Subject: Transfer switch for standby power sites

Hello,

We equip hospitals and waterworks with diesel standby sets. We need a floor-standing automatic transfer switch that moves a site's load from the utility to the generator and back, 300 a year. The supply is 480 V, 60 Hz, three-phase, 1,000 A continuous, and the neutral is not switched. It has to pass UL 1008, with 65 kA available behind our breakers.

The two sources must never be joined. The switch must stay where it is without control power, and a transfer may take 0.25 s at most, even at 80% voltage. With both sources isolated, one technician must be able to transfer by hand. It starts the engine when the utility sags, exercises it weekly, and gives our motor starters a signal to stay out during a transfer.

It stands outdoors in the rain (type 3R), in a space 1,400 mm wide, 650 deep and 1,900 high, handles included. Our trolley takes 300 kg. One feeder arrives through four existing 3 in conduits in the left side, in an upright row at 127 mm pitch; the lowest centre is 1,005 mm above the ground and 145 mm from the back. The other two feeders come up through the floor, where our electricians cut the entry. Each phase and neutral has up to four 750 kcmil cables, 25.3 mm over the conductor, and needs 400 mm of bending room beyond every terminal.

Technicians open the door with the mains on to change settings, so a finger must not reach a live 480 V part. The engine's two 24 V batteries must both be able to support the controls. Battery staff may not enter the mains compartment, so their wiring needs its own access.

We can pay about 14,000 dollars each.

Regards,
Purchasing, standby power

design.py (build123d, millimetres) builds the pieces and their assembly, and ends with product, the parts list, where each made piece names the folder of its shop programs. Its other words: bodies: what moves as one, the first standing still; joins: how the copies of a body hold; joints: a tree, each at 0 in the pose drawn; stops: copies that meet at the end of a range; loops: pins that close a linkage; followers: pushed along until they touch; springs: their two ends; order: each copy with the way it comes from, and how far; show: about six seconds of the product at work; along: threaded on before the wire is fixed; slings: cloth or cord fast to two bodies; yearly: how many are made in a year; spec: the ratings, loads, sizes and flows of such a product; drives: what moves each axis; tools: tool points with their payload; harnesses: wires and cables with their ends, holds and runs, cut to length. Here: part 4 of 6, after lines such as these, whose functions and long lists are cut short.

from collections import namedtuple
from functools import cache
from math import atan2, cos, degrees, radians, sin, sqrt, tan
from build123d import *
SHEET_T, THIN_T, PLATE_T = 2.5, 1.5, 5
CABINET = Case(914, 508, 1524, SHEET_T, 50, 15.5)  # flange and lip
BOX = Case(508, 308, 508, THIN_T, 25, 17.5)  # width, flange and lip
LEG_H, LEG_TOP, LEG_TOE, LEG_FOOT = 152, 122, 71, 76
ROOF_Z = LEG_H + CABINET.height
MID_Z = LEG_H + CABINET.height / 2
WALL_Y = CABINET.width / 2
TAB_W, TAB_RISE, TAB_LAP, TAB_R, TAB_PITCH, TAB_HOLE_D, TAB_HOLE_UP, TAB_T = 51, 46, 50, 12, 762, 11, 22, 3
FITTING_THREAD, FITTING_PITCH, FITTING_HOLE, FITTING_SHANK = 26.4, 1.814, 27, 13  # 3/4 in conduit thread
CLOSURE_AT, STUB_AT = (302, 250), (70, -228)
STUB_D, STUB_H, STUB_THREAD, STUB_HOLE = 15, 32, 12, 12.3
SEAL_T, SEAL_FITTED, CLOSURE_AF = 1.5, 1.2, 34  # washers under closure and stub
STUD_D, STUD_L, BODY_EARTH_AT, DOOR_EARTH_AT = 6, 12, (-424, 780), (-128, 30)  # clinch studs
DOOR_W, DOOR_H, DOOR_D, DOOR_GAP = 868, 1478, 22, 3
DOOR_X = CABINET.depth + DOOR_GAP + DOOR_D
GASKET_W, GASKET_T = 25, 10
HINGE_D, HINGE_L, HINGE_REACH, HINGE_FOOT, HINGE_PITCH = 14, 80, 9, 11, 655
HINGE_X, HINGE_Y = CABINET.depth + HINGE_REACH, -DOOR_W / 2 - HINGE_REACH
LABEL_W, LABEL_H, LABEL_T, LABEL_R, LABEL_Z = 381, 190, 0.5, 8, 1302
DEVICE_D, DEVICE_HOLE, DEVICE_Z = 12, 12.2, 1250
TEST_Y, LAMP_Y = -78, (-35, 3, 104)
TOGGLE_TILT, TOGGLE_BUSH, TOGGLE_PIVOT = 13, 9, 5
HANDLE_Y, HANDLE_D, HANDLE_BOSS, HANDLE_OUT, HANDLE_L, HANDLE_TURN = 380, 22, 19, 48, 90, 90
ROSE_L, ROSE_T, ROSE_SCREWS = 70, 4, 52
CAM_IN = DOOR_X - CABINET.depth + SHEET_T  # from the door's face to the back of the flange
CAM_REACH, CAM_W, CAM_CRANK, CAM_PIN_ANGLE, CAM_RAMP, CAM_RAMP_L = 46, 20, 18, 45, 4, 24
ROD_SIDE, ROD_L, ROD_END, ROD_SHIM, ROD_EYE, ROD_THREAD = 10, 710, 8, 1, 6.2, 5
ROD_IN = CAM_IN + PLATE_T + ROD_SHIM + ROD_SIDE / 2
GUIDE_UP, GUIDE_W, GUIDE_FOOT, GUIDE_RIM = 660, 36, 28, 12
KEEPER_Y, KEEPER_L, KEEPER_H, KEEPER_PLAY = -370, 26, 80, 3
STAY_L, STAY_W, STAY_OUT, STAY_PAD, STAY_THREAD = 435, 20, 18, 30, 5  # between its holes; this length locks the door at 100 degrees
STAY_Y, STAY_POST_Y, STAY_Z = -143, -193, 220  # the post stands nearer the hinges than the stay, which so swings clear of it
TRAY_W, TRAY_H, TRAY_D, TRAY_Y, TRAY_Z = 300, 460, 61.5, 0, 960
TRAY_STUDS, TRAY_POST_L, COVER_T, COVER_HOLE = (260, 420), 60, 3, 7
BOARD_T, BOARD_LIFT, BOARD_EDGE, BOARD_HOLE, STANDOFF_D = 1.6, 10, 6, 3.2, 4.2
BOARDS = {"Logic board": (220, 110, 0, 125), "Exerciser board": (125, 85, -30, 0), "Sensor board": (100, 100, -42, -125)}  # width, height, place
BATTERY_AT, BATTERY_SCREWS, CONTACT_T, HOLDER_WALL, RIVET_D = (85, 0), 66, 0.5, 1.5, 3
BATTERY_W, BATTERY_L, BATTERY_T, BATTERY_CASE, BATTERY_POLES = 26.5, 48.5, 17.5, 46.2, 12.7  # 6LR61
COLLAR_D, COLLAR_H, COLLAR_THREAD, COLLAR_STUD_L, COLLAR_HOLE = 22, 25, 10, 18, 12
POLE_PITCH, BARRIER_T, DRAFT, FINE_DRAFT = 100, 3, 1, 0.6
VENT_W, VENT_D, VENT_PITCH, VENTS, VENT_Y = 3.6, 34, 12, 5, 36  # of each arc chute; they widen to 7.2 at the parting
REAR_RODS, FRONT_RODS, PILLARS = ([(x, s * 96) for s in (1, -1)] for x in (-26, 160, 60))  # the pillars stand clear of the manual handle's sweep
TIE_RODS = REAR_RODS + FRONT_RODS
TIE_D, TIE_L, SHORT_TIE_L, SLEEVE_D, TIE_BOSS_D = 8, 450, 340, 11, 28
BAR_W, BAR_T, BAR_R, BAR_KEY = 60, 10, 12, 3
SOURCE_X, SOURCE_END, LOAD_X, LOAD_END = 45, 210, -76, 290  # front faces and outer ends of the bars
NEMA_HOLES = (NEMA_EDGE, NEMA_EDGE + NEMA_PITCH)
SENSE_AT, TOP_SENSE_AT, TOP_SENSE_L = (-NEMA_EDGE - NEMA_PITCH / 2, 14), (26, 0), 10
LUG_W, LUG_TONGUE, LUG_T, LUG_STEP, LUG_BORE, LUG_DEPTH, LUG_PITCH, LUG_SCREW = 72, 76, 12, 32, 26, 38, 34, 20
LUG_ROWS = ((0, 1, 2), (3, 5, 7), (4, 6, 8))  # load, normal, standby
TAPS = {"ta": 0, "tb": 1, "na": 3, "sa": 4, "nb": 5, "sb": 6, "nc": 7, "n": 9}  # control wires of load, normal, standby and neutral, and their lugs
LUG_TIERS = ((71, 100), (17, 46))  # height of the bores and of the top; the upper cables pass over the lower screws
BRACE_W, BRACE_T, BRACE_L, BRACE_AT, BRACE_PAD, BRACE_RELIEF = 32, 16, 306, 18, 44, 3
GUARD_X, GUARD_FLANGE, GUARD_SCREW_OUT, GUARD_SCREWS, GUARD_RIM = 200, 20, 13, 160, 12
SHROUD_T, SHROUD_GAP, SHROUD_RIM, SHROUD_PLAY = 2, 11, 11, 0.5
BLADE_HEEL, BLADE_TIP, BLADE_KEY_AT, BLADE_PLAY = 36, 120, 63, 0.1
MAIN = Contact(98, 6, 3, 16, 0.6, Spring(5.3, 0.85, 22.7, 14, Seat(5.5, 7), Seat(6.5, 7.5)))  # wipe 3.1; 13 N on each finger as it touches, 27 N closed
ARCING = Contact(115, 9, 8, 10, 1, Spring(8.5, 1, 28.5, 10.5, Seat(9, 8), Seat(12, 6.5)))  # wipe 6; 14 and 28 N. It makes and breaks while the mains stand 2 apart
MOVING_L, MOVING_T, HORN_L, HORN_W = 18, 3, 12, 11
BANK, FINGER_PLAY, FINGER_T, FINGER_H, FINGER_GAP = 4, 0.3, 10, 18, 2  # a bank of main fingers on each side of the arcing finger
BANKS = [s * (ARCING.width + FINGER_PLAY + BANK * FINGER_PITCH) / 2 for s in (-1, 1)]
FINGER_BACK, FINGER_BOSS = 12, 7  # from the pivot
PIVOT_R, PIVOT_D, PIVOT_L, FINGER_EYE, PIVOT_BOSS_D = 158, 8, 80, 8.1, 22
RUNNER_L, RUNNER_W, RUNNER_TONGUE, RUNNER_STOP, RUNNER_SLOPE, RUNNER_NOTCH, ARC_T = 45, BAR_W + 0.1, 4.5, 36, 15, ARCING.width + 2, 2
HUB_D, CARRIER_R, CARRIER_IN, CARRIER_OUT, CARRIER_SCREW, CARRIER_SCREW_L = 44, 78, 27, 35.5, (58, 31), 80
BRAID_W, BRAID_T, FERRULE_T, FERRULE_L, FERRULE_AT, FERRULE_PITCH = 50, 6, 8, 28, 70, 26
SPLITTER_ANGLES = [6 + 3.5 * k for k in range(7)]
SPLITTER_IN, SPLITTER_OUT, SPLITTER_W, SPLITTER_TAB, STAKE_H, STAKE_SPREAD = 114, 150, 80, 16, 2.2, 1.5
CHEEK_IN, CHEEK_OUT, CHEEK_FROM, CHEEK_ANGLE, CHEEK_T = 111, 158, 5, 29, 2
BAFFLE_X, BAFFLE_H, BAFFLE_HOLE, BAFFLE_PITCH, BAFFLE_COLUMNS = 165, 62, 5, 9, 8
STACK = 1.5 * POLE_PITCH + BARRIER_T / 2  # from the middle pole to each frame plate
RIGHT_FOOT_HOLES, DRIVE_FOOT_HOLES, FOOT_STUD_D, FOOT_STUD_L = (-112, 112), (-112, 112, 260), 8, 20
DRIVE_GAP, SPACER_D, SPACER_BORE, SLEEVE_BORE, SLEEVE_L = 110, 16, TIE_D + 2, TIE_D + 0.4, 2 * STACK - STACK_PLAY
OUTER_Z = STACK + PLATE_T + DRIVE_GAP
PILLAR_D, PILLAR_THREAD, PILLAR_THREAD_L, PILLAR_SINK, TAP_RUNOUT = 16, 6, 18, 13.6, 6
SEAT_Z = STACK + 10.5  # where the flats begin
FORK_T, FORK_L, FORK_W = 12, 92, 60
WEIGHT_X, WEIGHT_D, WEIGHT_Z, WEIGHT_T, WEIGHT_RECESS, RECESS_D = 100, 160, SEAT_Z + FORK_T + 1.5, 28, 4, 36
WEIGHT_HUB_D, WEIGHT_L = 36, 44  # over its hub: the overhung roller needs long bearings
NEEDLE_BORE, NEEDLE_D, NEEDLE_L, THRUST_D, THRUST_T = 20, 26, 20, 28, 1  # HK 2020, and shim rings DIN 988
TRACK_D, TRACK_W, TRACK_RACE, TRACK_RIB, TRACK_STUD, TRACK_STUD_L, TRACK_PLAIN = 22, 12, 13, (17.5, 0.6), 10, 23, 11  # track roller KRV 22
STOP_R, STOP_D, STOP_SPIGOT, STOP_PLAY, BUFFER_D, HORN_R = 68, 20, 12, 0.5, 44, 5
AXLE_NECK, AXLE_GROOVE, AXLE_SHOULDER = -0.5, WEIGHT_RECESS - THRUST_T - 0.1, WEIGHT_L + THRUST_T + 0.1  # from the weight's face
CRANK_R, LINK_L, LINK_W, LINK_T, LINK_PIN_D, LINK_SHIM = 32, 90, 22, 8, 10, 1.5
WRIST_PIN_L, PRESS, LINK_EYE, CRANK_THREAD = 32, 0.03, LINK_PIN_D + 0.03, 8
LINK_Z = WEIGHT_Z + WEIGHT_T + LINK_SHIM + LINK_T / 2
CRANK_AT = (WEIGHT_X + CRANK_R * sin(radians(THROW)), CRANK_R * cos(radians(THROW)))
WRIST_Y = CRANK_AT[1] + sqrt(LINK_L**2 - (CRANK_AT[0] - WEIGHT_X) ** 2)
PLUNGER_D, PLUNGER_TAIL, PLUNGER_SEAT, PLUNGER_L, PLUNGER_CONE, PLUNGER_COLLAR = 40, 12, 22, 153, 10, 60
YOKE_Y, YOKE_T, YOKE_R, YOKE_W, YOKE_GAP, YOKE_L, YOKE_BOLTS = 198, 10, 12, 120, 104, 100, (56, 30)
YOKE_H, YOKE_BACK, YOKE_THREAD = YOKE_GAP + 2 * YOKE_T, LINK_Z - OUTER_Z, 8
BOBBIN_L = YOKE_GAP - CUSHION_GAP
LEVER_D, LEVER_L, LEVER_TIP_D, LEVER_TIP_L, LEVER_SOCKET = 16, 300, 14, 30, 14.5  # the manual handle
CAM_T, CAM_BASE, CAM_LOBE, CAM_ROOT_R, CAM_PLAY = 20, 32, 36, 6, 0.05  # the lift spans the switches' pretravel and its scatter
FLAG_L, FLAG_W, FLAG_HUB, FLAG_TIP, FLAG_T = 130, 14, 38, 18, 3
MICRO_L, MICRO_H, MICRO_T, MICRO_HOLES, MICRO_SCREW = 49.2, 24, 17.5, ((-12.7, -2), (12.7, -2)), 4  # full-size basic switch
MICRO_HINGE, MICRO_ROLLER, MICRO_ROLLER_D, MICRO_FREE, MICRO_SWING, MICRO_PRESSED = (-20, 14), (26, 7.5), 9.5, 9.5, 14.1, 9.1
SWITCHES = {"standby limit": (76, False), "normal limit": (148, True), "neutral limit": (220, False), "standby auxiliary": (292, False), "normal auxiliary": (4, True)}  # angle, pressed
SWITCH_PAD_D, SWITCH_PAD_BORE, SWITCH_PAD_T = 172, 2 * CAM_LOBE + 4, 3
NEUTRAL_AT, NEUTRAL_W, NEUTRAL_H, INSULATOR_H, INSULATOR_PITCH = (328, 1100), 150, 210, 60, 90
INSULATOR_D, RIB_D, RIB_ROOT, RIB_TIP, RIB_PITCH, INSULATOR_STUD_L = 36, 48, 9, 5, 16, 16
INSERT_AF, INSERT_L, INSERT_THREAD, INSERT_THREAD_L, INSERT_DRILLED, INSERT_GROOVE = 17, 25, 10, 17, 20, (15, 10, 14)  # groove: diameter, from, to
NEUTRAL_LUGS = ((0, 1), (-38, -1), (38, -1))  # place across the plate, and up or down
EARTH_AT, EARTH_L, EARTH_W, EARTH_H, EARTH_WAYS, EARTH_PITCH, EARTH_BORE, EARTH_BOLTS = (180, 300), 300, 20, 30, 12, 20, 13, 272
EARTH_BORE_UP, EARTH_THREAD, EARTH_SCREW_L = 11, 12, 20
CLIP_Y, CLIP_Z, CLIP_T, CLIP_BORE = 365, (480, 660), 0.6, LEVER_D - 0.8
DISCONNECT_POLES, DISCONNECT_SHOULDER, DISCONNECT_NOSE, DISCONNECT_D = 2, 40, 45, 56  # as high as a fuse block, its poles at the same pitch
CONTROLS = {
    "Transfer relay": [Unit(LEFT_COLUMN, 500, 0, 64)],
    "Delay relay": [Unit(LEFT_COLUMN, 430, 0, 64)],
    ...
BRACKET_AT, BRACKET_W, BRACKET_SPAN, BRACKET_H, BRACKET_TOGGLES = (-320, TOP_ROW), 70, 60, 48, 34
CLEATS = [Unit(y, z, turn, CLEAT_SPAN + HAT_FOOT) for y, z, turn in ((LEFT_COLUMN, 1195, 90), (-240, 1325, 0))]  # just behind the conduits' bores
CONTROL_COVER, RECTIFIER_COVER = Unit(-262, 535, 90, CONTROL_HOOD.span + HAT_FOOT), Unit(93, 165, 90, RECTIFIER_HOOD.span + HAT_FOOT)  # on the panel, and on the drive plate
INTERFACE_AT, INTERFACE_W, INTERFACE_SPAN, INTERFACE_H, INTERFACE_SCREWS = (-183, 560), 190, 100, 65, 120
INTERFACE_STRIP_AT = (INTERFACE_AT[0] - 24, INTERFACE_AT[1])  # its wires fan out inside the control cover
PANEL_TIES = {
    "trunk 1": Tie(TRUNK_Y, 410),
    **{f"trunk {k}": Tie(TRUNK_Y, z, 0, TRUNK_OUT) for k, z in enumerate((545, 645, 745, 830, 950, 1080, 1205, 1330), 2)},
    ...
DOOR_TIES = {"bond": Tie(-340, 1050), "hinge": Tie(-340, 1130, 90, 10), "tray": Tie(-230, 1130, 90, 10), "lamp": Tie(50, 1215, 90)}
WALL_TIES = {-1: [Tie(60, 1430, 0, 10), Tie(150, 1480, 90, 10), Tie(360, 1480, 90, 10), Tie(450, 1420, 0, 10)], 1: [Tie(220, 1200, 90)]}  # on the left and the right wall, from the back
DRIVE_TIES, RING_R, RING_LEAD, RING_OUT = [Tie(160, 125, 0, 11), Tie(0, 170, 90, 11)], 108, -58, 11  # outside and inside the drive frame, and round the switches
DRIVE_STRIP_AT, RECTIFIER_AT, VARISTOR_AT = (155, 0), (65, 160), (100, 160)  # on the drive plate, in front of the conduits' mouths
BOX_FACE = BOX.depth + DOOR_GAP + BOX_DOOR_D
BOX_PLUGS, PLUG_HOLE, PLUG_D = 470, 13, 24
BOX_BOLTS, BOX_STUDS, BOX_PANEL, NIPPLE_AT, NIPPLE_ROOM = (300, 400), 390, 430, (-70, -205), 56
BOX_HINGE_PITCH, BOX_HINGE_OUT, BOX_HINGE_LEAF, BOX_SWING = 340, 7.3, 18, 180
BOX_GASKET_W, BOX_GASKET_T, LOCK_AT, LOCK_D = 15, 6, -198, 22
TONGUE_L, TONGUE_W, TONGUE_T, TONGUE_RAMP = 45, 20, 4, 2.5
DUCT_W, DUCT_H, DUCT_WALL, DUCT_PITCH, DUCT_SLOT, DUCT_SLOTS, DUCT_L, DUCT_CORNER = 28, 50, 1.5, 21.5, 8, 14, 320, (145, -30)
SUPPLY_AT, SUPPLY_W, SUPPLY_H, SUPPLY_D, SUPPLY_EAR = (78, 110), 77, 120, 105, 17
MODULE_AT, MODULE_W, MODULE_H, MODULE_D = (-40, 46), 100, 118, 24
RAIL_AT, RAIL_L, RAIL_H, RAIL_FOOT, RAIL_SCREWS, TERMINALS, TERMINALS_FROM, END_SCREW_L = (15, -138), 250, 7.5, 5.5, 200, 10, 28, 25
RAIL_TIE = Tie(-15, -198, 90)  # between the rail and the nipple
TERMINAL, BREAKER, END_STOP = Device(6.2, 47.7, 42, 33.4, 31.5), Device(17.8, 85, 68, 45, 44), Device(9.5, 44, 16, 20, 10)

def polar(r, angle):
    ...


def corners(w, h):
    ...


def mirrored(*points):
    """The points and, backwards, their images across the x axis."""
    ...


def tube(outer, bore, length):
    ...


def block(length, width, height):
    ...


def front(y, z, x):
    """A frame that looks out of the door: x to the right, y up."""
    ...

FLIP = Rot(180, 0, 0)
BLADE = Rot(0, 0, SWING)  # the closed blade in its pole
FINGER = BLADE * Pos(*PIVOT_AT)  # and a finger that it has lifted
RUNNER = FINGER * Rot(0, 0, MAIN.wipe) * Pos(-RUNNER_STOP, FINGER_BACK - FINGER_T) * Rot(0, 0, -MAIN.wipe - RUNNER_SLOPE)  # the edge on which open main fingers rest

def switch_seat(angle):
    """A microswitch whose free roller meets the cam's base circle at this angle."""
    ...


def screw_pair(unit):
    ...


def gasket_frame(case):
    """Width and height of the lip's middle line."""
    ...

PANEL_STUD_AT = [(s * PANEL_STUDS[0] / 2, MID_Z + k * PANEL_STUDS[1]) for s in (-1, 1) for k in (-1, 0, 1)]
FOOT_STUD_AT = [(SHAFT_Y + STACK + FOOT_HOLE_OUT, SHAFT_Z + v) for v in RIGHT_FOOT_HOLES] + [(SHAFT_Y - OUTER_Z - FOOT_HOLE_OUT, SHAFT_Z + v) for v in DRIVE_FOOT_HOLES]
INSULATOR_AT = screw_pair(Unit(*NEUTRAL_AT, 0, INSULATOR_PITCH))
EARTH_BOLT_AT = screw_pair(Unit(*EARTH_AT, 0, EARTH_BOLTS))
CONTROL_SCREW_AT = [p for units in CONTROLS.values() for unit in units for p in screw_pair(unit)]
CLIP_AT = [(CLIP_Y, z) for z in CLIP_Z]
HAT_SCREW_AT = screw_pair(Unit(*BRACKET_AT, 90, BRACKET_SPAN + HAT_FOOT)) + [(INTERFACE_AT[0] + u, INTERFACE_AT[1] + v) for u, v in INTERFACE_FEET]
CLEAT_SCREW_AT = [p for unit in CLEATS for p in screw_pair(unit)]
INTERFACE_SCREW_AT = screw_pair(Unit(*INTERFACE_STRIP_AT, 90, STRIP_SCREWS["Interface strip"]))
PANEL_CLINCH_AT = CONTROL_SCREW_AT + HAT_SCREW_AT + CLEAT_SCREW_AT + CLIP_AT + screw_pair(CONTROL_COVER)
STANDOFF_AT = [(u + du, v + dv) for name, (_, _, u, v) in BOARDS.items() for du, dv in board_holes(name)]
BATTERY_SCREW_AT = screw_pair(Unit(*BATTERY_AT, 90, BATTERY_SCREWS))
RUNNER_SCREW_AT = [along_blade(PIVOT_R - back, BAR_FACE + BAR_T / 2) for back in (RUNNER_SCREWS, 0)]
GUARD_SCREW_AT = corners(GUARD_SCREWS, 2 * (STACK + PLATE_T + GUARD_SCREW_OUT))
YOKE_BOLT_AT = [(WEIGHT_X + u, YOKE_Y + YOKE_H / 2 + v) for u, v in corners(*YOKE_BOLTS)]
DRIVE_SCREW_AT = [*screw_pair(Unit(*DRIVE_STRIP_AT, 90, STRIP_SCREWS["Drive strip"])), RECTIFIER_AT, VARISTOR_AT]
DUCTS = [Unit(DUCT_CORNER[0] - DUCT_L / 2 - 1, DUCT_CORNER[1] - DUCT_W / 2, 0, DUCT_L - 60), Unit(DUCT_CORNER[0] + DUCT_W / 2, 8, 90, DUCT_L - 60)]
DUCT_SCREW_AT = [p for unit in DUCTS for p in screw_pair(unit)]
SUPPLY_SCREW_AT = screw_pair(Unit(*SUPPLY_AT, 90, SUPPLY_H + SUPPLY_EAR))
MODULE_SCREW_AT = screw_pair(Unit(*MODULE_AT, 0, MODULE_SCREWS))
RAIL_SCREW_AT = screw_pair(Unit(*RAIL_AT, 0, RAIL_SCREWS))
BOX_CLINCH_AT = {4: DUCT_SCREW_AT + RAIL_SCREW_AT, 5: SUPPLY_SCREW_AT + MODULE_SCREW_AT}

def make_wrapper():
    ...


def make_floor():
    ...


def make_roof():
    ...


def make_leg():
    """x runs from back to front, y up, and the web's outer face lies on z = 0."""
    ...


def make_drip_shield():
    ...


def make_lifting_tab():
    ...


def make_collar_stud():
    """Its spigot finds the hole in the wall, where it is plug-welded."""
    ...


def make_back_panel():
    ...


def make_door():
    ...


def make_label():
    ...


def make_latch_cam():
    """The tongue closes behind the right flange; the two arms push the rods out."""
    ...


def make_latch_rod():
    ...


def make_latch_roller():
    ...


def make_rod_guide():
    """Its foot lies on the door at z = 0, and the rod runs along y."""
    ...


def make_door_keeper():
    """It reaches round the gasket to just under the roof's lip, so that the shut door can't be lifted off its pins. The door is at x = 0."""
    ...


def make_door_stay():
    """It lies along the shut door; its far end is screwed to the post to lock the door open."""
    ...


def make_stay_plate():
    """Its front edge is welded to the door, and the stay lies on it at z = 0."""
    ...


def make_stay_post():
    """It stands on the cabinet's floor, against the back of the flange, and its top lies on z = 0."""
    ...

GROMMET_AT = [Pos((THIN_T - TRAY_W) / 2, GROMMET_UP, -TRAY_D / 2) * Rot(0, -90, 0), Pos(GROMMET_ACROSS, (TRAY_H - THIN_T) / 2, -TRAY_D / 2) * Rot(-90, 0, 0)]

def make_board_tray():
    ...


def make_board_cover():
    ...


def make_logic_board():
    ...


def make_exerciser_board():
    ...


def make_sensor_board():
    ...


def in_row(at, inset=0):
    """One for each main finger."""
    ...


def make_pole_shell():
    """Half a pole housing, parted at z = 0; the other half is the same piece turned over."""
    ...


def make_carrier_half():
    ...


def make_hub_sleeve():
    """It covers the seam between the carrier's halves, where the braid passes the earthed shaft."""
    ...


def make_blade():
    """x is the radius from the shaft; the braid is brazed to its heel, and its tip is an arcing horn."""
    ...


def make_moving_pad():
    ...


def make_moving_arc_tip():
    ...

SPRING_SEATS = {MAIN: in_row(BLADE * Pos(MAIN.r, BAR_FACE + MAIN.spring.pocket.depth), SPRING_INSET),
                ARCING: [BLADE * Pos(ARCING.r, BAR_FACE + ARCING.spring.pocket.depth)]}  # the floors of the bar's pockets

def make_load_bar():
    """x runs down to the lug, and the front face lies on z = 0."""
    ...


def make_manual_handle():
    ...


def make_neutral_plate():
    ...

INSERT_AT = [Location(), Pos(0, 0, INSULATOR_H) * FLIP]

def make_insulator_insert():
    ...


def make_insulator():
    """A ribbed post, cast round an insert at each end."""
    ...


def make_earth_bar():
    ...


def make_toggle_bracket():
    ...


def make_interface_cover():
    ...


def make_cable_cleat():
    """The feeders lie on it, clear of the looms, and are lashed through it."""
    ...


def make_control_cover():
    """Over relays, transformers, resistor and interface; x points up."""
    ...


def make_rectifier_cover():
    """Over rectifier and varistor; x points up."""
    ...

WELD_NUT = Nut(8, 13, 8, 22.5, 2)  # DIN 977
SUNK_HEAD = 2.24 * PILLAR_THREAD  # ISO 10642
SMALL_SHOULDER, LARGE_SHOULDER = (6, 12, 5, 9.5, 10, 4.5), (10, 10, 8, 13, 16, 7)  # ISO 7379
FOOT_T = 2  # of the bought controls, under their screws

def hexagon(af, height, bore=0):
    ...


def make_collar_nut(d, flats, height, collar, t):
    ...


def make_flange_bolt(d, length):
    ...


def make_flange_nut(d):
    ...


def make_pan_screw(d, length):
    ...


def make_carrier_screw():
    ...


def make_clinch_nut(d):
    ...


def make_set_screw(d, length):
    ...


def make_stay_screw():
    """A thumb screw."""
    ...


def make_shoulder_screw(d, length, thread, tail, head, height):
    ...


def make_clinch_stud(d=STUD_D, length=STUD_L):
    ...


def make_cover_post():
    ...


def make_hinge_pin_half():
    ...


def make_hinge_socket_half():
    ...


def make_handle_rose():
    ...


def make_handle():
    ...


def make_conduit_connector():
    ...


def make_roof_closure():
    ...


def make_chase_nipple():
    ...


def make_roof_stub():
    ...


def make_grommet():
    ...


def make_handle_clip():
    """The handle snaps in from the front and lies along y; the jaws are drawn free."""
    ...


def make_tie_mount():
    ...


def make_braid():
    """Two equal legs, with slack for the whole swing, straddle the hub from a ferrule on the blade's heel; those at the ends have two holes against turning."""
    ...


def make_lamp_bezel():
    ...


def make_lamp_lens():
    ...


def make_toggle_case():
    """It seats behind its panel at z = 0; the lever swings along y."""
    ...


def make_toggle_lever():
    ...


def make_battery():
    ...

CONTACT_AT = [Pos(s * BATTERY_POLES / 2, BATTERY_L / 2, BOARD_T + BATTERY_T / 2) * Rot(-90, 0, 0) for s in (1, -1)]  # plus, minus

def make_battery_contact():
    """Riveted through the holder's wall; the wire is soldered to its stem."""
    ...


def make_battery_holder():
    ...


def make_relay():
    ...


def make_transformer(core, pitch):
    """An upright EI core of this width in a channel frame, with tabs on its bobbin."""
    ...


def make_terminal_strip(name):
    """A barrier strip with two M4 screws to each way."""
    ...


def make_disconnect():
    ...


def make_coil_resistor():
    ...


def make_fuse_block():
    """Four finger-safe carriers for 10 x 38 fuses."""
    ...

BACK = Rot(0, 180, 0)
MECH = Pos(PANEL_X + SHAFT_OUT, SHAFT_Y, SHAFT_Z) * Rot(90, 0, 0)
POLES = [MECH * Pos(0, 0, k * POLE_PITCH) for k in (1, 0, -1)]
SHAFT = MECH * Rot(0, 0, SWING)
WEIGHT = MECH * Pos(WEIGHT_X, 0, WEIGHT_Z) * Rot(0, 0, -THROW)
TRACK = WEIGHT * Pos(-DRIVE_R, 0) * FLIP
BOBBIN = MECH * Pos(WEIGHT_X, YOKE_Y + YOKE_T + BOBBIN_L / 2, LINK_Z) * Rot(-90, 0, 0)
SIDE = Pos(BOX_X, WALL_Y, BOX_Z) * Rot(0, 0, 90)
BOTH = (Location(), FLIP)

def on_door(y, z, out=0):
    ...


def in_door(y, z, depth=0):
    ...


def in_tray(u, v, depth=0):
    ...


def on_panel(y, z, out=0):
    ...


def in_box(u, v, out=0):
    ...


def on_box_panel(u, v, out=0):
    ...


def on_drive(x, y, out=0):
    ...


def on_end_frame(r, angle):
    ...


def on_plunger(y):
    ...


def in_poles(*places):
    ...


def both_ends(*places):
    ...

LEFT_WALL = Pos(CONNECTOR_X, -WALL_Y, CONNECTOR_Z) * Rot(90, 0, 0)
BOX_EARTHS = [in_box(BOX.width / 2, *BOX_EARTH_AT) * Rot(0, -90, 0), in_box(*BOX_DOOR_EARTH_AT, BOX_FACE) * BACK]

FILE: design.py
HANDLE = on_door(HANDLE_Y, MID_Z)
RODS = [HANDLE * Rot(0, 0, turn) * Pos(*polar(CAM_CRANK, CAM_PIN_ANGLE), -ROD_IN) for turn in (0, 180)]
ROLLERS = [rod * Pos(-ROD_SIDE / 2, ROD_L) * Rot(0, -90, 0) for rod in RODS]
STAY_ENDS = [Pos(DOOR_X - SHEET_T - STAY_OUT, STAY_Y + along, STAY_Z) for along in (0, STAY_L)]
HINGES = [Pos(HINGE_X, HINGE_Y, MID_Z + k * HINGE_PITCH) for k in (-1, 0, 1)]
BOX_HINGES = [SIDE * Pos(BOX.depth + DOOR_GAP / 2, BOX.width / 2 + BOX_HINGE_OUT, (BOX.height + s * BOX_HINGE_PITCH) / 2) for s in (-1, 1)]
BRACKET = on_panel(*BRACKET_AT)
TOGGLES = [on_door(TEST_Y, DEVICE_Z, -SHEET_T), *[BRACKET * Pos(s * BRACKET_TOGGLES / 2, 0, BRACKET_H - THIN_T) for s in (-1, 1)]]
LAMPS = [on_door(y, DEVICE_Z, LABEL_T) for y in LAMP_Y]
FINGER_SEATS = in_poles(*in_row(FINGER), *in_row(FLIP * FINGER * Rot(0, 0, MAIN.wipe)))
ARCING_SEATS = in_poles(FINGER, FLIP * FINGER * Rot(0, 0, ARCING.wipe))
LOAD_BAR = Plane((LOAD_X, 0, 0), x_dir=(0, -1, 0), z_dir=(1, 0, 0)).location
BRAID_BOLTS = in_poles(*[LOAD_BAR * Pos(*p) for p in corners(2 * FERRULE_AT, FERRULE_PITCH)])
PHASE_LUGS = in_poles(LOAD_BAR * Pos(LOAD_END, 0)) + both_ends(Plane.YZ.offset(SOURCE_X).location * Pos(SOURCE_END, 0))
NEUTRAL = on_panel(*NEUTRAL_AT, INSULATOR_H)
GUARD = MECH * Plane.YZ.offset(GUARD_X).location
LUGS = PHASE_LUGS + [NEUTRAL * Pos(u, way * NEUTRAL_H / 2, BAR_T) * Rot(0, 0, way * 90) for u, way in NEUTRAL_LUGS]
SWITCH_SEATS = [MECH * Pos(0, 0, -STACK - PLATE_T - SWITCH_PAD_T - MICRO_T / 2) * switch_seat(angle) for angle, _ in SWITCHES.values()]
LINK_ANGLE = degrees(atan2(WRIST_Y - CRANK_AT[1], WEIGHT_X - CRANK_AT[0]))
RAIL = on_box_panel(*RAIL_AT, RAIL_H - RAIL_FOOT) * Pos(TERMINALS_FROM, 0)
END_STOPS = [RAIL * Pos(u, 0) for u in (-2 * BREAKER.width - END_STOP.width / 2, TERMINALS * TERMINAL.width + BREAKER.width + END_STOP.width / 2)]

AT = {
    "Wrapper": [Pos(0, 0, LEG_H)],
    "Floor": [Pos(0, 0, LEG_H)],
    "Roof": [Pos(0, 0, ROOF_Z) * FLIP],
    "Leg": [Pos(CABINET.depth / 2, 0, LEG_H / 2) * Rot(0, 0, turn) * Pos(0, -WALL_Y) * Rot(90, 0, 0) for turn in (0, 180)],
    "Drip shield": [Pos(CABINET.depth, 0, ROOF_Z)],
    "Lifting tab": [front(s * TAB_PITCH / 2, ROOF_Z, -TAB_T) for s in (-1, 1)],
    "Collar stud": [front(*p, SHEET_T) for p in PANEL_STUD_AT] + [in_box(*p, BOX.t) for p in corners(BOX_STUDS, BOX_STUDS)],
    "Hinge pin half": [at * Rot(0, 0, 180) for at in HINGES],
    "Hinge socket half": [at * Rot(0, 0, 90) for at in HINGES],
    "Earth stud": [front(*BODY_EARTH_AT, CABINET.depth) * BACK, in_tray(*DOOR_EARTH_AT)],
    "Earth nut": [front(*BODY_EARTH_AT, CABINET.depth - SHEET_T) * BACK, in_tray(*DOOR_EARTH_AT, THIN_T)],
    "Conduit connector": [LEFT_WALL],
    "Roof closure": [Pos(*CLOSURE_AT, ROOF_Z + SEAL_FITTED)],
    "Closure seal": [Pos(*CLOSURE_AT, ROOF_Z)],
    "Chase nipple": [in_box(*NIPPLE_AT, -SHEET_T) * BACK],
    "Conduit locknut": [LEFT_WALL * Pos(0, 0, -SHEET_T) * FLIP, Pos(*CLOSURE_AT, ROOF_Z - SHEET_T) * FLIP, in_box(*NIPPLE_AT, BOX.t)],
    "Roof stub": [Pos(*STUB_AT, ROOF_Z + SEAL_FITTED)],
    "Stub seal": [Pos(*STUB_AT, ROOF_Z)],
    "Stub locknut": [Pos(*STUB_AT, ROOF_Z - SHEET_T) * FLIP],
    "Wall tie mount": [Pos(tie.y, s * (WALL_Y - SHEET_T), tie.z) * Rot(s * 90, 0, 0) * Rot(0, 0, tie.turn) for s, ties in WALL_TIES.items() for tie in ties],

    "Door": [on_door(0, MID_Z)],
    "Long gasket": [in_door(s * gasket_frame(CABINET)[0] / 2, MID_Z) for s in (-1, 1)],
    "Short gasket": [in_door(0, MID_Z + s * gasket_frame(CABINET)[1] / 2) for s in (-1, 1)],
    "Label": [on_door(0, LABEL_Z)],
    "Lamp bezel": LAMPS,
    "Green lens": LAMPS[:1],
    "Red lens": LAMPS[1:2],
    "Amber lens": LAMPS[2:],
    "Lamp nut": [in_door(y, DEVICE_Z) for y in LAMP_Y],
    "Toggle case": TOGGLES,
    "Toggle lever": [at * Pos(0, 0, TOGGLE_PIVOT) * Rot(-tilt, 0, 0) for at, tilt in zip(TOGGLES, (0, TOGGLE_TILT, TOGGLE_TILT))],
    "Toggle nut": [at * Pos(0, 0, t) for at, t in zip(TOGGLES, (SHEET_T + LABEL_T, THIN_T, THIN_T))],
    "Handle rose": [HANDLE],
    "Handle": [HANDLE],
    "Rose screw": [HANDLE * Pos(0, s * ROSE_SCREWS / 2, ROSE_T) for s in (-1, 1)],
    "Rose nut": [in_door(HANDLE_Y, MID_Z + s * ROSE_SCREWS / 2) for s in (-1, 1)],
    "Latch cam": [HANDLE * Pos(0, 0, -CAM_IN - PLATE_T)],
    "Cam bolt": [HANDLE * Pos(0, 0, -CAM_IN - PLATE_T) * BACK, in_box(LOCK_AT, 0, BOX.depth - BOX.t - TONGUE_T) * BACK],
    "Latch rod": RODS,
    "Rod shim": [rod * Pos(0, 0, ROD_SIDE / 2) for rod in RODS],
    "Rod pivot screw": [rod * Pos(0, 0, ROD_SIDE / 2 + ROD_SHIM) * BACK for rod in RODS],
    "Pivot locknut": [rod * Pos(0, 0, ROD_IN - CAM_IN) for rod in RODS],
    "Latch roller": [at * Pos(0, 0, 0.25) for at in ROLLERS],
    "Roller screw": ROLLERS,
    "Rod guide": [rod * Pos(0, GUIDE_UP, ROD_IN - SHEET_T) for rod in RODS],
    "Door keeper": [Pos(DOOR_X - SHEET_T, KEEPER_Y, ROOF_Z - CABINET.flange - KEEPER_PLAY) * Rot(90, 0, 0)],
    "Stay plate": STAY_ENDS,
    "Door stay": [STAY_ENDS[0] * Rot(0, 0, 90)],
    "Stay screw": [at * Pos(0, 0, PLATE_T) for at in STAY_ENDS],
    "Stay post": [Pos(CABINET.depth - SHEET_T - STAY_W / 2, STAY_POST_Y, STAY_Z)],
    "Tray stud": [in_tray(*p) for p in corners(*TRAY_STUDS)],
    "Board tray": [on_door(TRAY_Y, TRAY_Z, -SHEET_T)],
    "Cover post": [in_tray(*p, THIN_T) for p in corners(*TRAY_STUDS)],
    "Board cover": [in_tray(0, 0, TRAY_D)],
    "Cover screw": [in_tray(*p, TRAY_D + COVER_T) for p in corners(*TRAY_STUDS)],
    "Grommet": [on_door(TRAY_Y, TRAY_Z, -SHEET_T) * at for at in GROMMET_AT],
    "Board standoff": [in_tray(*p) for p in STANDOFF_AT + BATTERY_SCREW_AT],
    **{name: [in_tray(u, v, BOARD_LIFT)] for name, (_, _, u, v) in BOARDS.items()},
    "Battery holder": [in_tray(*BATTERY_AT, BOARD_LIFT)],
    "Battery contact": [in_tray(*BATTERY_AT, BOARD_LIFT) * at for at in CONTACT_AT],
    "Battery": [in_tray(*BATTERY_AT, BOARD_LIFT + BOARD_T + BATTERY_T / 2) * Pos(0, -BATTERY_L / 2) * Rot(-90, 0, 0)],
    "Board screw": [in_tray(*p, BOARD_LIFT + BOARD_T) for p in STANDOFF_AT + BATTERY_SCREW_AT],
    "Door tie mount": [in_door(tie.y, tie.z) * Rot(0, 0, -tie.turn) for tie in DOOR_TIES.values()],

    "Back panel": [on_panel(0, MID_Z)],
    "Panel nut": [on_panel(*p) for p in PANEL_STUD_AT] + [on_box_panel(*p) for p in corners(BOX_STUDS, BOX_STUDS)],
    **{name: [on_panel(unit.y, unit.z) * Rot(0, 0, unit.turn) for unit in units] for name, units in CONTROLS.items()},
    "Control screw": [on_panel(*p, FOOT_T) for p in CONTROL_SCREW_AT],
    "Disconnect lever": [on_panel(unit.y, unit.z, DISCONNECT_D - TOGGLE_PIVOT) * Rot(-TOGGLE_TILT, 0, 0) for unit in CONTROLS["Disconnect"]],
    "Cable cleat": [on_panel(unit.y, unit.z) * Rot(0, 0, unit.turn) for unit in CLEATS],
    "Control cover": [on_panel(CONTROL_COVER.y, CONTROL_COVER.z) * Rot(0, 0, CONTROL_COVER.turn)],
    "Rectifier cover": [on_drive(RECTIFIER_COVER.y, RECTIFIER_COVER.z) * Rot(0, 0, RECTIFIER_COVER.turn)],
    "Hood screw": [on_panel(*p, SHROUD_T) for p in screw_pair(CONTROL_COVER)] + [on_drive(*p, SHROUD_T) for p in screw_pair(RECTIFIER_COVER)],
    "Toggle bracket": [BRACKET * Rot(0, 0, 90)],
    "Interface cover": [on_panel(*INTERFACE_AT)],
    "Bracket screw": [on_panel(*p, THIN_T) for p in HAT_SCREW_AT + CLEAT_SCREW_AT],
    "Interface strip": [on_panel(*INTERFACE_STRIP_AT, INTERFACE_H) * Rot(0, 0, 90)],
    "Interface screw": [on_panel(*p, INTERFACE_H + FOOT_T) for p in INTERFACE_SCREW_AT],
    "Clinch nut": [on_panel(*p, INTERFACE_H - THIN_T) * BACK for p in INTERFACE_SCREW_AT],
    "Panel tie mount": [on_panel(tie.y, tie.z) * Rot(0, 0, tie.turn) for tie in PANEL_TIES.values()],
    "Handle clip": [on_panel(*p) for p in CLIP_AT],
    "Clip screw": [on_panel(*p, CLIP_T) for p in CLIP_AT],
    "Manual handle": [on_panel(CLIP_Y, (sum(CLIP_Z) - LEVER_L) / 2, LEVER_D) * Rot(-90, 0, 0)],
    "Insulator": [on_panel(*p) for p in INSULATOR_AT],
    "Insulator insert": [on_panel(*p) * at for p in INSULATOR_AT for at in INSERT_AT],
    "Insulator stud": [on_panel(*p, -SHEET_T) for p in INSULATOR_AT],
    "Neutral plate": [NEUTRAL],
    "Neutral bolt": [on_panel(*p, INSULATOR_H + BAR_T) for p in INSULATOR_AT],
    "Earth bar": [on_panel(*EARTH_AT)],
    "Earth screw": [on_panel(*EARTH_AT, EARTH_H + 4) * at for at in GridLocations(EARTH_PITCH, 0, EARTH_WAYS, 1)],
    "Earth bolt": [on_panel(*p, EARTH_H) for p in EARTH_BOLT_AT],
    "Foot stud": [on_panel(*p, -SHEET_T) for p in FOOT_STUD_AT],
    "Foot nut": [on_panel(*p, PLATE_T) for p in FOOT_STUD_AT],
    "Back nut": [on_panel(*p, -SHEET_T) * BACK for p in EARTH_BOLT_AT],
    "Panel clinch nut": [on_panel(*p, -SHEET_T) * BACK for p in PANEL_CLINCH_AT],

    "Pole shell": in_poles(*BOTH),
    "Carrier half": in_poles(*[BLADE * half for half in BOTH]),
    "Hub sleeve": in_poles(Pos(0, 0, -CARRIER_IN)),
    "Carrier screw": in_poles(*[BLADE * Pos(*p, CARRIER_OUT) for p in mirrored(CARRIER_SCREW)]),
    "Carrier nut": in_poles(*[BLADE * FLIP * Pos(*p, CARRIER_OUT) for p in mirrored(CARRIER_SCREW)]),
    "Blade": in_poles(BLADE * Rot(90, 0, 0)),
    "Moving pad": in_poles(*[BLADE * side * Pos(MAIN.r, BAR_T / 2) * Rot(-90, 0, 0) for side in BOTH]),
    "Moving arc tip": in_poles(*[BLADE * side * Pos(BLADE_TIP - HORN_L / 2, BAR_T / 2) * Rot(-90, 0, 0) for side in BOTH]),
    "Braid": POLES,
    "Load bar": in_poles(LOAD_BAR),
    "Braid bolt": [at * Pos(0, 0, FERRULE_T) for at in BRAID_BOLTS],
    "Braid nut": [at * Pos(0, 0, -BAR_T) * FLIP for at in BRAID_BOLTS],
    "Source bar": in_poles(*BOTH),
    "Finger": FINGER_SEATS,
    "Fixed pad": [at * Pos(MAIN.r - PIVOT_R, FINGER_BACK - FINGER_T) * FLIP for at in FINGER_SEATS],
    "Arcing finger": ARCING_SEATS,
    "Fixed arc tip": [at * Pos(ARCING.r - PIVOT_R, FINGER_BACK - FINGER_T) * FLIP for at in ARCING_SEATS],
    "Finger pivot": both_ends(FINGER * Pos(0, 0, -PIVOT_L / 2)),
    **{f"{name} {what} spring": in_poles(*[end * at * Rot(90, 0, 0) for at in SPRING_SEATS[kind]])
       for name, end in zip(("Upper", "Lower"), BOTH) for what, kind in (("contact", MAIN), ("arcing", ARCING))},
    **{f"{name} shunt": in_poles(*[end * FINGER * Pos(0, 0, z) for z in BANKS]) for name, end in zip(("Upper", "Lower"), BOTH)},
    **{f"{name} arcing shunt": in_poles(end * FINGER) for name, end in zip(("Upper", "Lower"), BOTH)},
    "Arc runner": both_ends(RUNNER),
    "Runner bolt": both_ends(*[Pos(*p) * side * Pos(0, 0, RUNNER_W / 2 + ARC_T) for side in BOTH for p in RUNNER_SCREW_AT]),
    "Splitter plate": both_ends(*[Rot(0, 0, angle) * Rot(90, 0, 0) for angle in SPLITTER_ANGLES]),
    "Chute cheek": both_ends(*[Pos(0, 0, s * (SPLITTER_W + CHEEK_T) / 2) for s in (-1, 1)]),
    "Vent baffle": both_ends(Pos(BAFFLE_X, VENT_Y) * Rot(0, 90, 0)),
    "Barrier": [MECH * Pos(0, 0, (1.5 - k) * POLE_PITCH) for k in range(4)],
    "Upper shroud": POLES,
    "Lower shroud": POLES,
    "Lug": LUGS,
    "Lug screw": [at * Pos((tier + 0.5) * LUG_STEP, s * LUG_PITCH / 2, top) for at in LUGS for tier, (_, top) in enumerate(LUG_TIERS) for s in (-1, 1)],
    "Lug bolt": [at * Pos(-u, 0, LUG_T) for at in LUGS for u in NEMA_HOLES],
    "Lug nut": [at * Pos(-u, 0, -BAR_T) * FLIP for at in LUGS for u in NEMA_HOLES],
    "Sense screw": [LUGS[k] * (Pos(*TOP_SENSE_AT, LUG_TIERS[0][1]) if k < len(POLES) else Pos(*SENSE_AT, LUG_T)) for k in TAPS.values()],
    "Lug brace": [LUGS[k] * Pos(BRACE_AT, 0) for _, k, _ in LUG_ROWS],
    "Brace bolt": [LUGS[k] * Pos(BRACE_AT, 0, -BRACE_T) * FLIP for row in LUG_ROWS for k in row],
    "Guard bracket": [MECH * end * Pos(0, 0, STACK + PLATE_T) for end in BOTH],
    "Guard clinch nut": [GUARD * Pos(*p, -SHEET_T) * FLIP for p in GUARD_SCREW_AT],
    "Pole guard": [GUARD],
    "Guard screw": [GUARD * Pos(*p, BARRIER_T) for p in GUARD_SCREW_AT],

    "End frame": [MECH * FLIP * Pos(0, 0, STACK)],
    "Middle frame": [MECH * Pos(0, 0, STACK)],
    "Drive frame": [MECH * Pos(0, 0, OUTER_Z)],
    "Tie rod": [MECH * Pos(*p, (OUTER_Z - STACK + TIE_L) / 2) for p in REAR_RODS],
    "Short tie rod": [MECH * Pos(*p, SHORT_TIE_L / 2) for p in FRONT_RODS],
    "Tie nut": [MECH * Pos(*p, -STACK - PLATE_T) * FLIP for p in REAR_RODS] + [MECH * end * Pos(*p, STACK + PLATE_T + SHEET_T) for end in BOTH[::-1] for p in FRONT_RODS]
               + [on_drive(*p) for p in REAR_RODS],
    "Rod sleeve": [MECH * Pos(*p, -SLEEVE_L / 2) for p in TIE_RODS],
    "Spacer": [MECH * Pos(*p, STACK + PLATE_T) for p in REAR_RODS],
    "Pillar": [MECH * Pos(*p, STACK + PLATE_T) for p in PILLARS],
    "Pillar screw": [MECH * Pos(*p, STACK + (PILLAR_SINK - SUNK_HEAD) / 2) * FLIP for p in PILLARS],
    "Pillar bolt": [on_drive(*p) for p in PILLARS],
    "Shaft": [SHAFT],
    "Shaft bush": [MECH * end * Pos(0, 0, -STACK) for end in BOTH],
    "Fork": [SHAFT * Pos(0, 0, SEAT_Z)],
    "Switch cam": [SHAFT * Pos(0, 0, -SEAT_Z - CAM_T)],
    "Position flag": [SHAFT * Pos(0, 0, -SEAT_Z - CAM_T)],
    "Shaft nut": [SHAFT * Pos(0, 0, SEAT_Z + FORK_T), SHAFT * FLIP * Pos(0, 0, SEAT_Z + CAM_T + FLAG_T)],
    "Weight": [WEIGHT],

    "Weight bearing": [WEIGHT * Pos(0, 0, z) for z in (WEIGHT_L - NEEDLE_L, WEIGHT_RECESS)],
    "Thrust washer": [WEIGHT * Pos(0, 0, z) for z in (AXLE_SHOULDER - THRUST_T, AXLE_GROOVE)],
    "Track stud": [TRACK],
    "Track roller": [TRACK * Pos(0, 0, TRACK_RIB[1] + TRACK_W / 2)],
    "Axle": [MECH * Pos(WEIGHT_X, 0, WEIGHT_Z)],
    "Axle bolt": [on_drive(WEIGHT_X, 0)],
    "Circlip": [MECH * Pos(WEIGHT_X, 0, WEIGHT_Z + AXLE_GROOVE - 1.25)],
    "Stop pin": [MECH * Pos(WEIGHT_X, -STOP_R, OUTER_Z - DRIVE_GAP / 2)],
    "Stop bolt": [on_drive(WEIGHT_X, -STOP_R)],
    "Stop buffer": [MECH * Pos(WEIGHT_X, -STOP_R, STACK + PLATE_T)],
    "Crank shim": [WEIGHT * Pos(0, CRANK_R, WEIGHT_T)],
    "Crank screw": [WEIGHT * Pos(0, CRANK_R, WEIGHT_T)],
    "Link": [MECH * Pos(*CRANK_AT, LINK_Z) * Rot(0, 0, LINK_ANGLE)],
    "Wrist pin": [MECH * Pos(WEIGHT_X, WRIST_Y, LINK_Z - WRIST_PIN_L / 2)],
    "Plunger": [on_plunger(WRIST_Y)],
    "Return spring": [on_plunger(WRIST_Y + PLUNGER_SEAT)],
    "Yoke": [on_plunger(YOKE_Y)],
    "Yoke bolt": [on_drive(*p) for p in YOKE_BOLT_AT],
    "Guide sleeve": [on_plunger(YOKE_Y)],
    "Bobbin": [BOBBIN],
    "Coil": [BOBBIN],
    "Coil wrap": [BOBBIN],
    "Coil cushion": [BOBBIN * Pos(0, 0, BOBBIN_L / 2)],
    "Core": [on_plunger(YOKE_Y + YOKE_H - YOKE_T)],
    "Core bolt": [on_plunger(YOKE_Y + YOKE_H)],
    "Drive strip": [on_drive(*DRIVE_STRIP_AT) * Rot(0, 0, 90)],
    "Rectifier": [on_drive(*RECTIFIER_AT)],
    "Varistor": [on_drive(*VARISTOR_AT)],
    "Drive screw": [on_drive(*p, FOOT_T) for p in DRIVE_SCREW_AT],
    "Switch tie mount": [on_end_frame(RING_R, angle + RING_LEAD) for angle, _ in SWITCHES.values()]
                        + [on_drive(tie.y, tie.z, out) * side * Rot(0, 0, tie.turn) for tie, out, side in zip(DRIVE_TIES, (0, -PLATE_T), BOTH)],
    "Switch pad": [MECH * Pos(0, 0, -STACK - PLATE_T - SWITCH_PAD_T)],
    "Limit switch": SWITCH_SEATS,
    "Switch lever": [at * Pos(*MICRO_HINGE) * Rot(0, 0, MICRO_FREE - pressed * MICRO_PRESSED) for at, (_, pressed) in zip(SWITCH_SEATS, SWITCHES.values())],
    "Switch screw": [at * Pos(*hole, -MICRO_T / 2) * FLIP for at in SWITCH_SEATS for hole in MICRO_HOLES],

    "Box wrapper": [SIDE],
    "Box end": [SIDE, SIDE * Pos(0, 0, BOX.height) * FLIP],
    "Box pin half": BOX_HINGES,
    "Box socket half": BOX_HINGES,
    "Hole plug": [in_box(-BOX_PLUGS / 2, s * BOX_PLUGS / 2) * BACK for s in (-1, 1)],
    "Box bolt": [in_box(*p, BOX.t) for p in corners(*BOX_BOLTS)],
    "Box nut": [in_box(*p, -SHEET_T) * BACK for p in corners(*BOX_BOLTS)],
    "Box door": [in_box(0, 0, BOX_FACE)],
    "Box gasket": [in_box(0, 0, BOX_FACE - BOX.t) * BACK * Rot(0, 0, turn) * Pos(BOX_GASKET_W / 2, gasket_frame(BOX)[1] / 2) for turn in range(0, 360, 90)],
    "Box earth stud": BOX_EARTHS,
    "Box earth nut": [at * Pos(0, 0, BOX.t) for at in BOX_EARTHS],
    "Lock housing": [in_box(LOCK_AT, 0, BOX_FACE)],
    "Lock insert": [in_box(LOCK_AT, 0, BOX_FACE)],
    "Lock nut": [in_box(LOCK_AT, 0, BOX_FACE - BOX.t) * BACK],
    "Lock tongue": [in_box(LOCK_AT, 0, BOX.depth - BOX.t - TONGUE_T)],
    "Box panel": [on_box_panel(0, 0, -SHEET_T)],
    **{name: [on_box_panel(*p, -SHEET_T) * BACK for p in BOX_CLINCH_AT[d]] for name, d in (("Box clinch nut", 4), ("Unit clinch nut", 5))},
    "DC supply": [on_box_panel(*SUPPLY_AT)],
    "Supply bolt": [on_box_panel(*p, THIN_T) for p in SUPPLY_SCREW_AT],
    "Module case": [on_box_panel(*MODULE_AT)],
    "Module potting": [on_box_panel(*MODULE_AT)],
    "Module bolt": [on_box_panel(*p, MODULE_D) for p in MODULE_SCREW_AT],
    "Duct": [on_box_panel(unit.y, unit.z) * Rot(0, 0, unit.turn) for unit in DUCTS],
    "Duct cover": [on_box_panel(DUCTS[1].y, DUCTS[1].z) * Rot(0, 0, DUCTS[1].turn)],
    "Box screw": [on_box_panel(*p, DUCT_WALL) for p in DUCT_SCREW_AT] + [on_box_panel(*p, 1) for p in RAIL_SCREW_AT],
    "Box tie mount": [on_box_panel(RAIL_TIE.y, RAIL_TIE.z) * Rot(0, 0, RAIL_TIE.turn)],
    "Rail": [on_box_panel(*RAIL_AT)],
    "Rail terminal": [RAIL * Pos((k + 0.5) * TERMINAL.width, 0) for k in range(TERMINALS)],
    "Breaker": [RAIL * Pos((k - 1.5) * BREAKER.width, 0) for k in range(2)],
    "Output breaker": [RAIL * Pos(TERMINALS * TERMINAL.width + BREAKER.width / 2, 0)],
    "End stop": END_STOPS,
    "End stop screw": [at * Pos(0, 0, RAIL_FOOT - RAIL_H + 1 + END_SCREW_L) for at in END_STOPS],
}


def placed(name, piece):
    return [at * piece for at in AT[name]]


if __name__ == "__main__":
    assembly = Compound(children=[
        *placed("Wrapper", make_wrapper()),  # Wrapper
        *placed("Floor", make_floor()),  # Floor
        *placed("Roof", make_roof()),  # Roof
        *placed("Leg", make_leg()),  # Leg
        *placed("Drip shield", make_drip_shield()),  # Drip shield
        *placed("Lifting tab", make_lifting_tab()),  # Lifting tab
        *placed("Collar stud", make_collar_stud()),  # Collar stud
        *placed("Hinge pin half", make_hinge_pin_half()),  # Hinge pin half
        *placed("Hinge socket half", make_hinge_socket_half()),  # Hinge socket half
        *placed("Earth stud", make_clinch_stud()),  # Earth stud
        *placed("Earth nut", make_flange_nut(6)),  # Earth nut
        *placed("Conduit connector", make_conduit_connector()),  # Conduit connector
        *placed("Roof closure", make_roof_closure()),  # Roof closure
        *placed("Chase nipple", make_chase_nipple()),  # Chase nipple
        *placed("Conduit locknut", hexagon(32, 5.5, FITTING_THREAD)),  # Conduit locknut
        *placed("Roof stub", make_roof_stub()),  # Roof stub
        *placed("Stub locknut", hexagon(15, 2.8, STUB_THREAD)),  # Stub locknut
        *placed("Closure seal", tube(CLOSURE_AF, FITTING_THREAD, SEAL_T)),  # Closure seal
        *placed("Stub seal", tube(STUB_D + 1, STUB_THREAD, SEAL_T)),  # Stub seal

        *placed("Door", make_door()),  # Door
        *placed("Long gasket", block(GASKET_W, gasket_frame(CABINET)[1] + GASKET_W, GASKET_T)),  # Long gasket
        *placed("Short gasket", block(gasket_frame(CABINET)[0] - GASKET_W, GASKET_W, GASKET_T)),  # Short gasket
        *placed("Label", make_label()),  # Label
        *placed("Lamp bezel", make_lamp_bezel()),  # Lamp bezel
        *placed("Green lens", make_lamp_lens()),  # Green lens
        *placed("Red lens", make_lamp_lens()),  # Red lens
        *placed("Amber lens", make_lamp_lens()),  # Amber lens
        *placed("Lamp nut", hexagon(15, 2.5, DEVICE_D)),  # Lamp nut
        *placed("Toggle case", make_toggle_case()),  # Toggle case
        *placed("Toggle lever", make_toggle_lever()),  # Toggle lever
        *placed("Toggle nut", hexagon(14, 2.5, DEVICE_D)),  # Toggle nut
        *placed("Handle rose", make_handle_rose()),  # Handle rose
        *placed("Handle", make_handle()),  # Handle
        *placed("Rose screw", make_pan_screw(4, 12)),  # Rose screw
        *placed("Rose nut", make_flange_nut(4)),  # Rose nut
        *placed("Latch cam", make_latch_cam()),  # Latch cam
        *placed("Cam bolt", make_flange_bolt(5, 10)),  # Cam bolt
        *placed("Latch rod", make_latch_rod()),  # Latch rod
        *placed("Rod shim", tube(12, 6.1, ROD_SHIM)),  # Rod shim
        *placed("Rod pivot screw", make_shoulder_screw(*SMALL_SHOULDER)),  # Rod pivot screw
        *placed("Pivot locknut", hexagon(8, 2.5, ROD_THREAD)),  # Pivot locknut
        *placed("Latch roller", make_latch_roller()),  # Latch roller
        *placed("Roller screw", make_shoulder_screw(*SMALL_SHOULDER)),  # Roller screw
        *placed("Rod guide", make_rod_guide()),  # Rod guide
        *placed("Door keeper", make_door_keeper()),  # Door keeper
        *placed("Stay plate", make_stay_plate()),  # Stay plate
        *placed("Door stay", make_door_stay()),  # Door stay
        *placed("Stay screw", make_stay_screw()),  # Stay screw
        *placed("Stay post", make_stay_post()),  # Stay post
        *placed("Tray stud", make_clinch_stud()),  # Tray stud
        *placed("Board tray", make_board_tray()),  # Board tray
        *placed("Cover post", make_cover_post()),  # Cover post
        *placed("Board cover", make_board_cover()),  # Board cover
        *placed("Cover screw", make_pan_screw(6, 12)),  # Cover screw
        *placed("Grommet", make_grommet()),  # Grommet
        *placed("Board standoff", tube(STANDOFF_D, 3, BOARD_LIFT)),  # Board standoff
        *placed("Logic board", make_logic_board()),  # Logic board
        *placed("Exerciser board", make_exerciser_board()),  # Exerciser board
        *placed("Sensor board", make_sensor_board()),  # Sensor board
        *placed("Battery holder", make_battery_holder()),  # Battery holder
        *placed("Battery contact", make_battery_contact()),  # Battery contact
        *placed("Battery", make_battery()),  # Battery
        *placed("Board screw", make_pan_screw(3, 6)),  # Board screw
        *placed("Door tie mount", make_tie_mount()),  # Door tie mount
        *placed("Wall tie mount", make_tie_mount()),  # Wall tie mount

        *placed("Back panel", make_back_panel()),  # Back panel
        *placed("Panel nut", make_flange_nut(COLLAR_THREAD)),  # Panel nut
        *placed("Transfer relay", make_relay()),  # Transfer relay
        *placed("Delay relay", make_relay()),  # Delay relay
        *placed("Control strip", make_terminal_strip("Control strip")),  # Control strip
        *placed("Start strip", make_terminal_strip("Start strip")),  # Start strip
        *placed("Control transformer", make_transformer(57, CONTROLS["Control transformer"][0].pitch)),  # Control transformer
        *placed("Interface transformer", make_transformer(42, CONTROLS["Interface transformer"][0].pitch)),  # Interface transformer
        *placed("Coil resistor", make_coil_resistor()),  # Coil resistor
        *placed("Fuse block", make_fuse_block()),  # Fuse block
        *placed("Disconnect", make_disconnect()),  # Disconnect
        *placed("Disconnect lever", make_toggle_lever()),  # Disconnect lever
        *placed("Control screw", make_pan_screw(4, 8)),  # Control screw
        *placed("Toggle bracket", make_toggle_bracket()),  # Toggle bracket
        *placed("Interface cover", make_interface_cover()),  # Interface cover
        *placed("Cable cleat", make_cable_cleat()),  # Cable cleat
        *placed("Control cover", make_control_cover()),  # Control cover
        *placed("Rectifier cover", make_rectifier_cover()),  # Rectifier cover
        *placed("Hood screw", make_pan_screw(4, 8)),  # Hood screw
        *placed("Bracket screw", make_pan_screw(4, 8)),  # Bracket screw
        *placed("Interface strip", make_terminal_strip("Interface strip")),  # Interface strip
        *placed("Interface screw", make_pan_screw(4, 8)),  # Interface screw
        *placed("Clinch nut", make_clinch_nut(4)),  # Clinch nut
        *placed("Panel tie mount", make_tie_mount()),  # Panel tie mount
        *placed("Handle clip", make_handle_clip()),  # Handle clip
        *placed("Clip screw", make_pan_screw(4, 8)),  # Clip screw
        *placed("Manual handle", make_manual_handle()),  # Manual handle
        *placed("Insulator", make_insulator()),  # Insulator
        *placed("Insulator insert", make_insulator_insert()),  # Insulator insert
        *placed("Insulator stud", make_clinch_stud(INSERT_THREAD, INSULATOR_STUD_L)),  # Insulator stud
        *placed("Neutral plate", make_neutral_plate()),  # Neutral plate
        *placed("Neutral bolt", make_flange_bolt(10, 25)),  # Neutral bolt
        *placed("Earth bar", make_earth_bar()),  # Earth bar
        *placed("Earth screw", make_set_screw(EARTH_THREAD, EARTH_SCREW_L)),  # Earth screw
        *placed("Earth bolt", make_flange_bolt(8, 45)),  # Earth bolt
        *placed("Foot stud", make_clinch_stud(FOOT_STUD_D, FOOT_STUD_L)),  # Foot stud
        *placed("Foot nut", make_flange_nut(FOOT_STUD_D)),  # Foot nut
        *placed("Back nut", make_collar_nut(*WELD_NUT)),  # Back nut
        *placed("Panel clinch nut", make_clinch_nut(4)),  # Panel clinch nut

        *placed("Pole shell", make_pole_shell()),  # Pole shell
        *placed("Carrier half", make_carrier_half()),  # Carrier half
        *placed("Hub sleeve", make_hub_sleeve()),  # Hub sleeve
        *placed("Carrier screw", make_carrier_screw()),  # Carrier screw
        *placed("Carrier nut", make_flange_nut(5)),  # Carrier nut
        *placed("Blade", make_blade()),  # Blade
        *placed("Moving pad", make_moving_pad()),  # Moving pad
        *placed("Moving arc tip", make_moving_arc_tip()),  # Moving arc tip
        *placed("Braid", make_braid()),  # Braid
        *placed("Load bar", make_load_bar()),  # Load bar
        *placed("Braid bolt", make_flange_bolt(8, 30)),  # Braid bolt
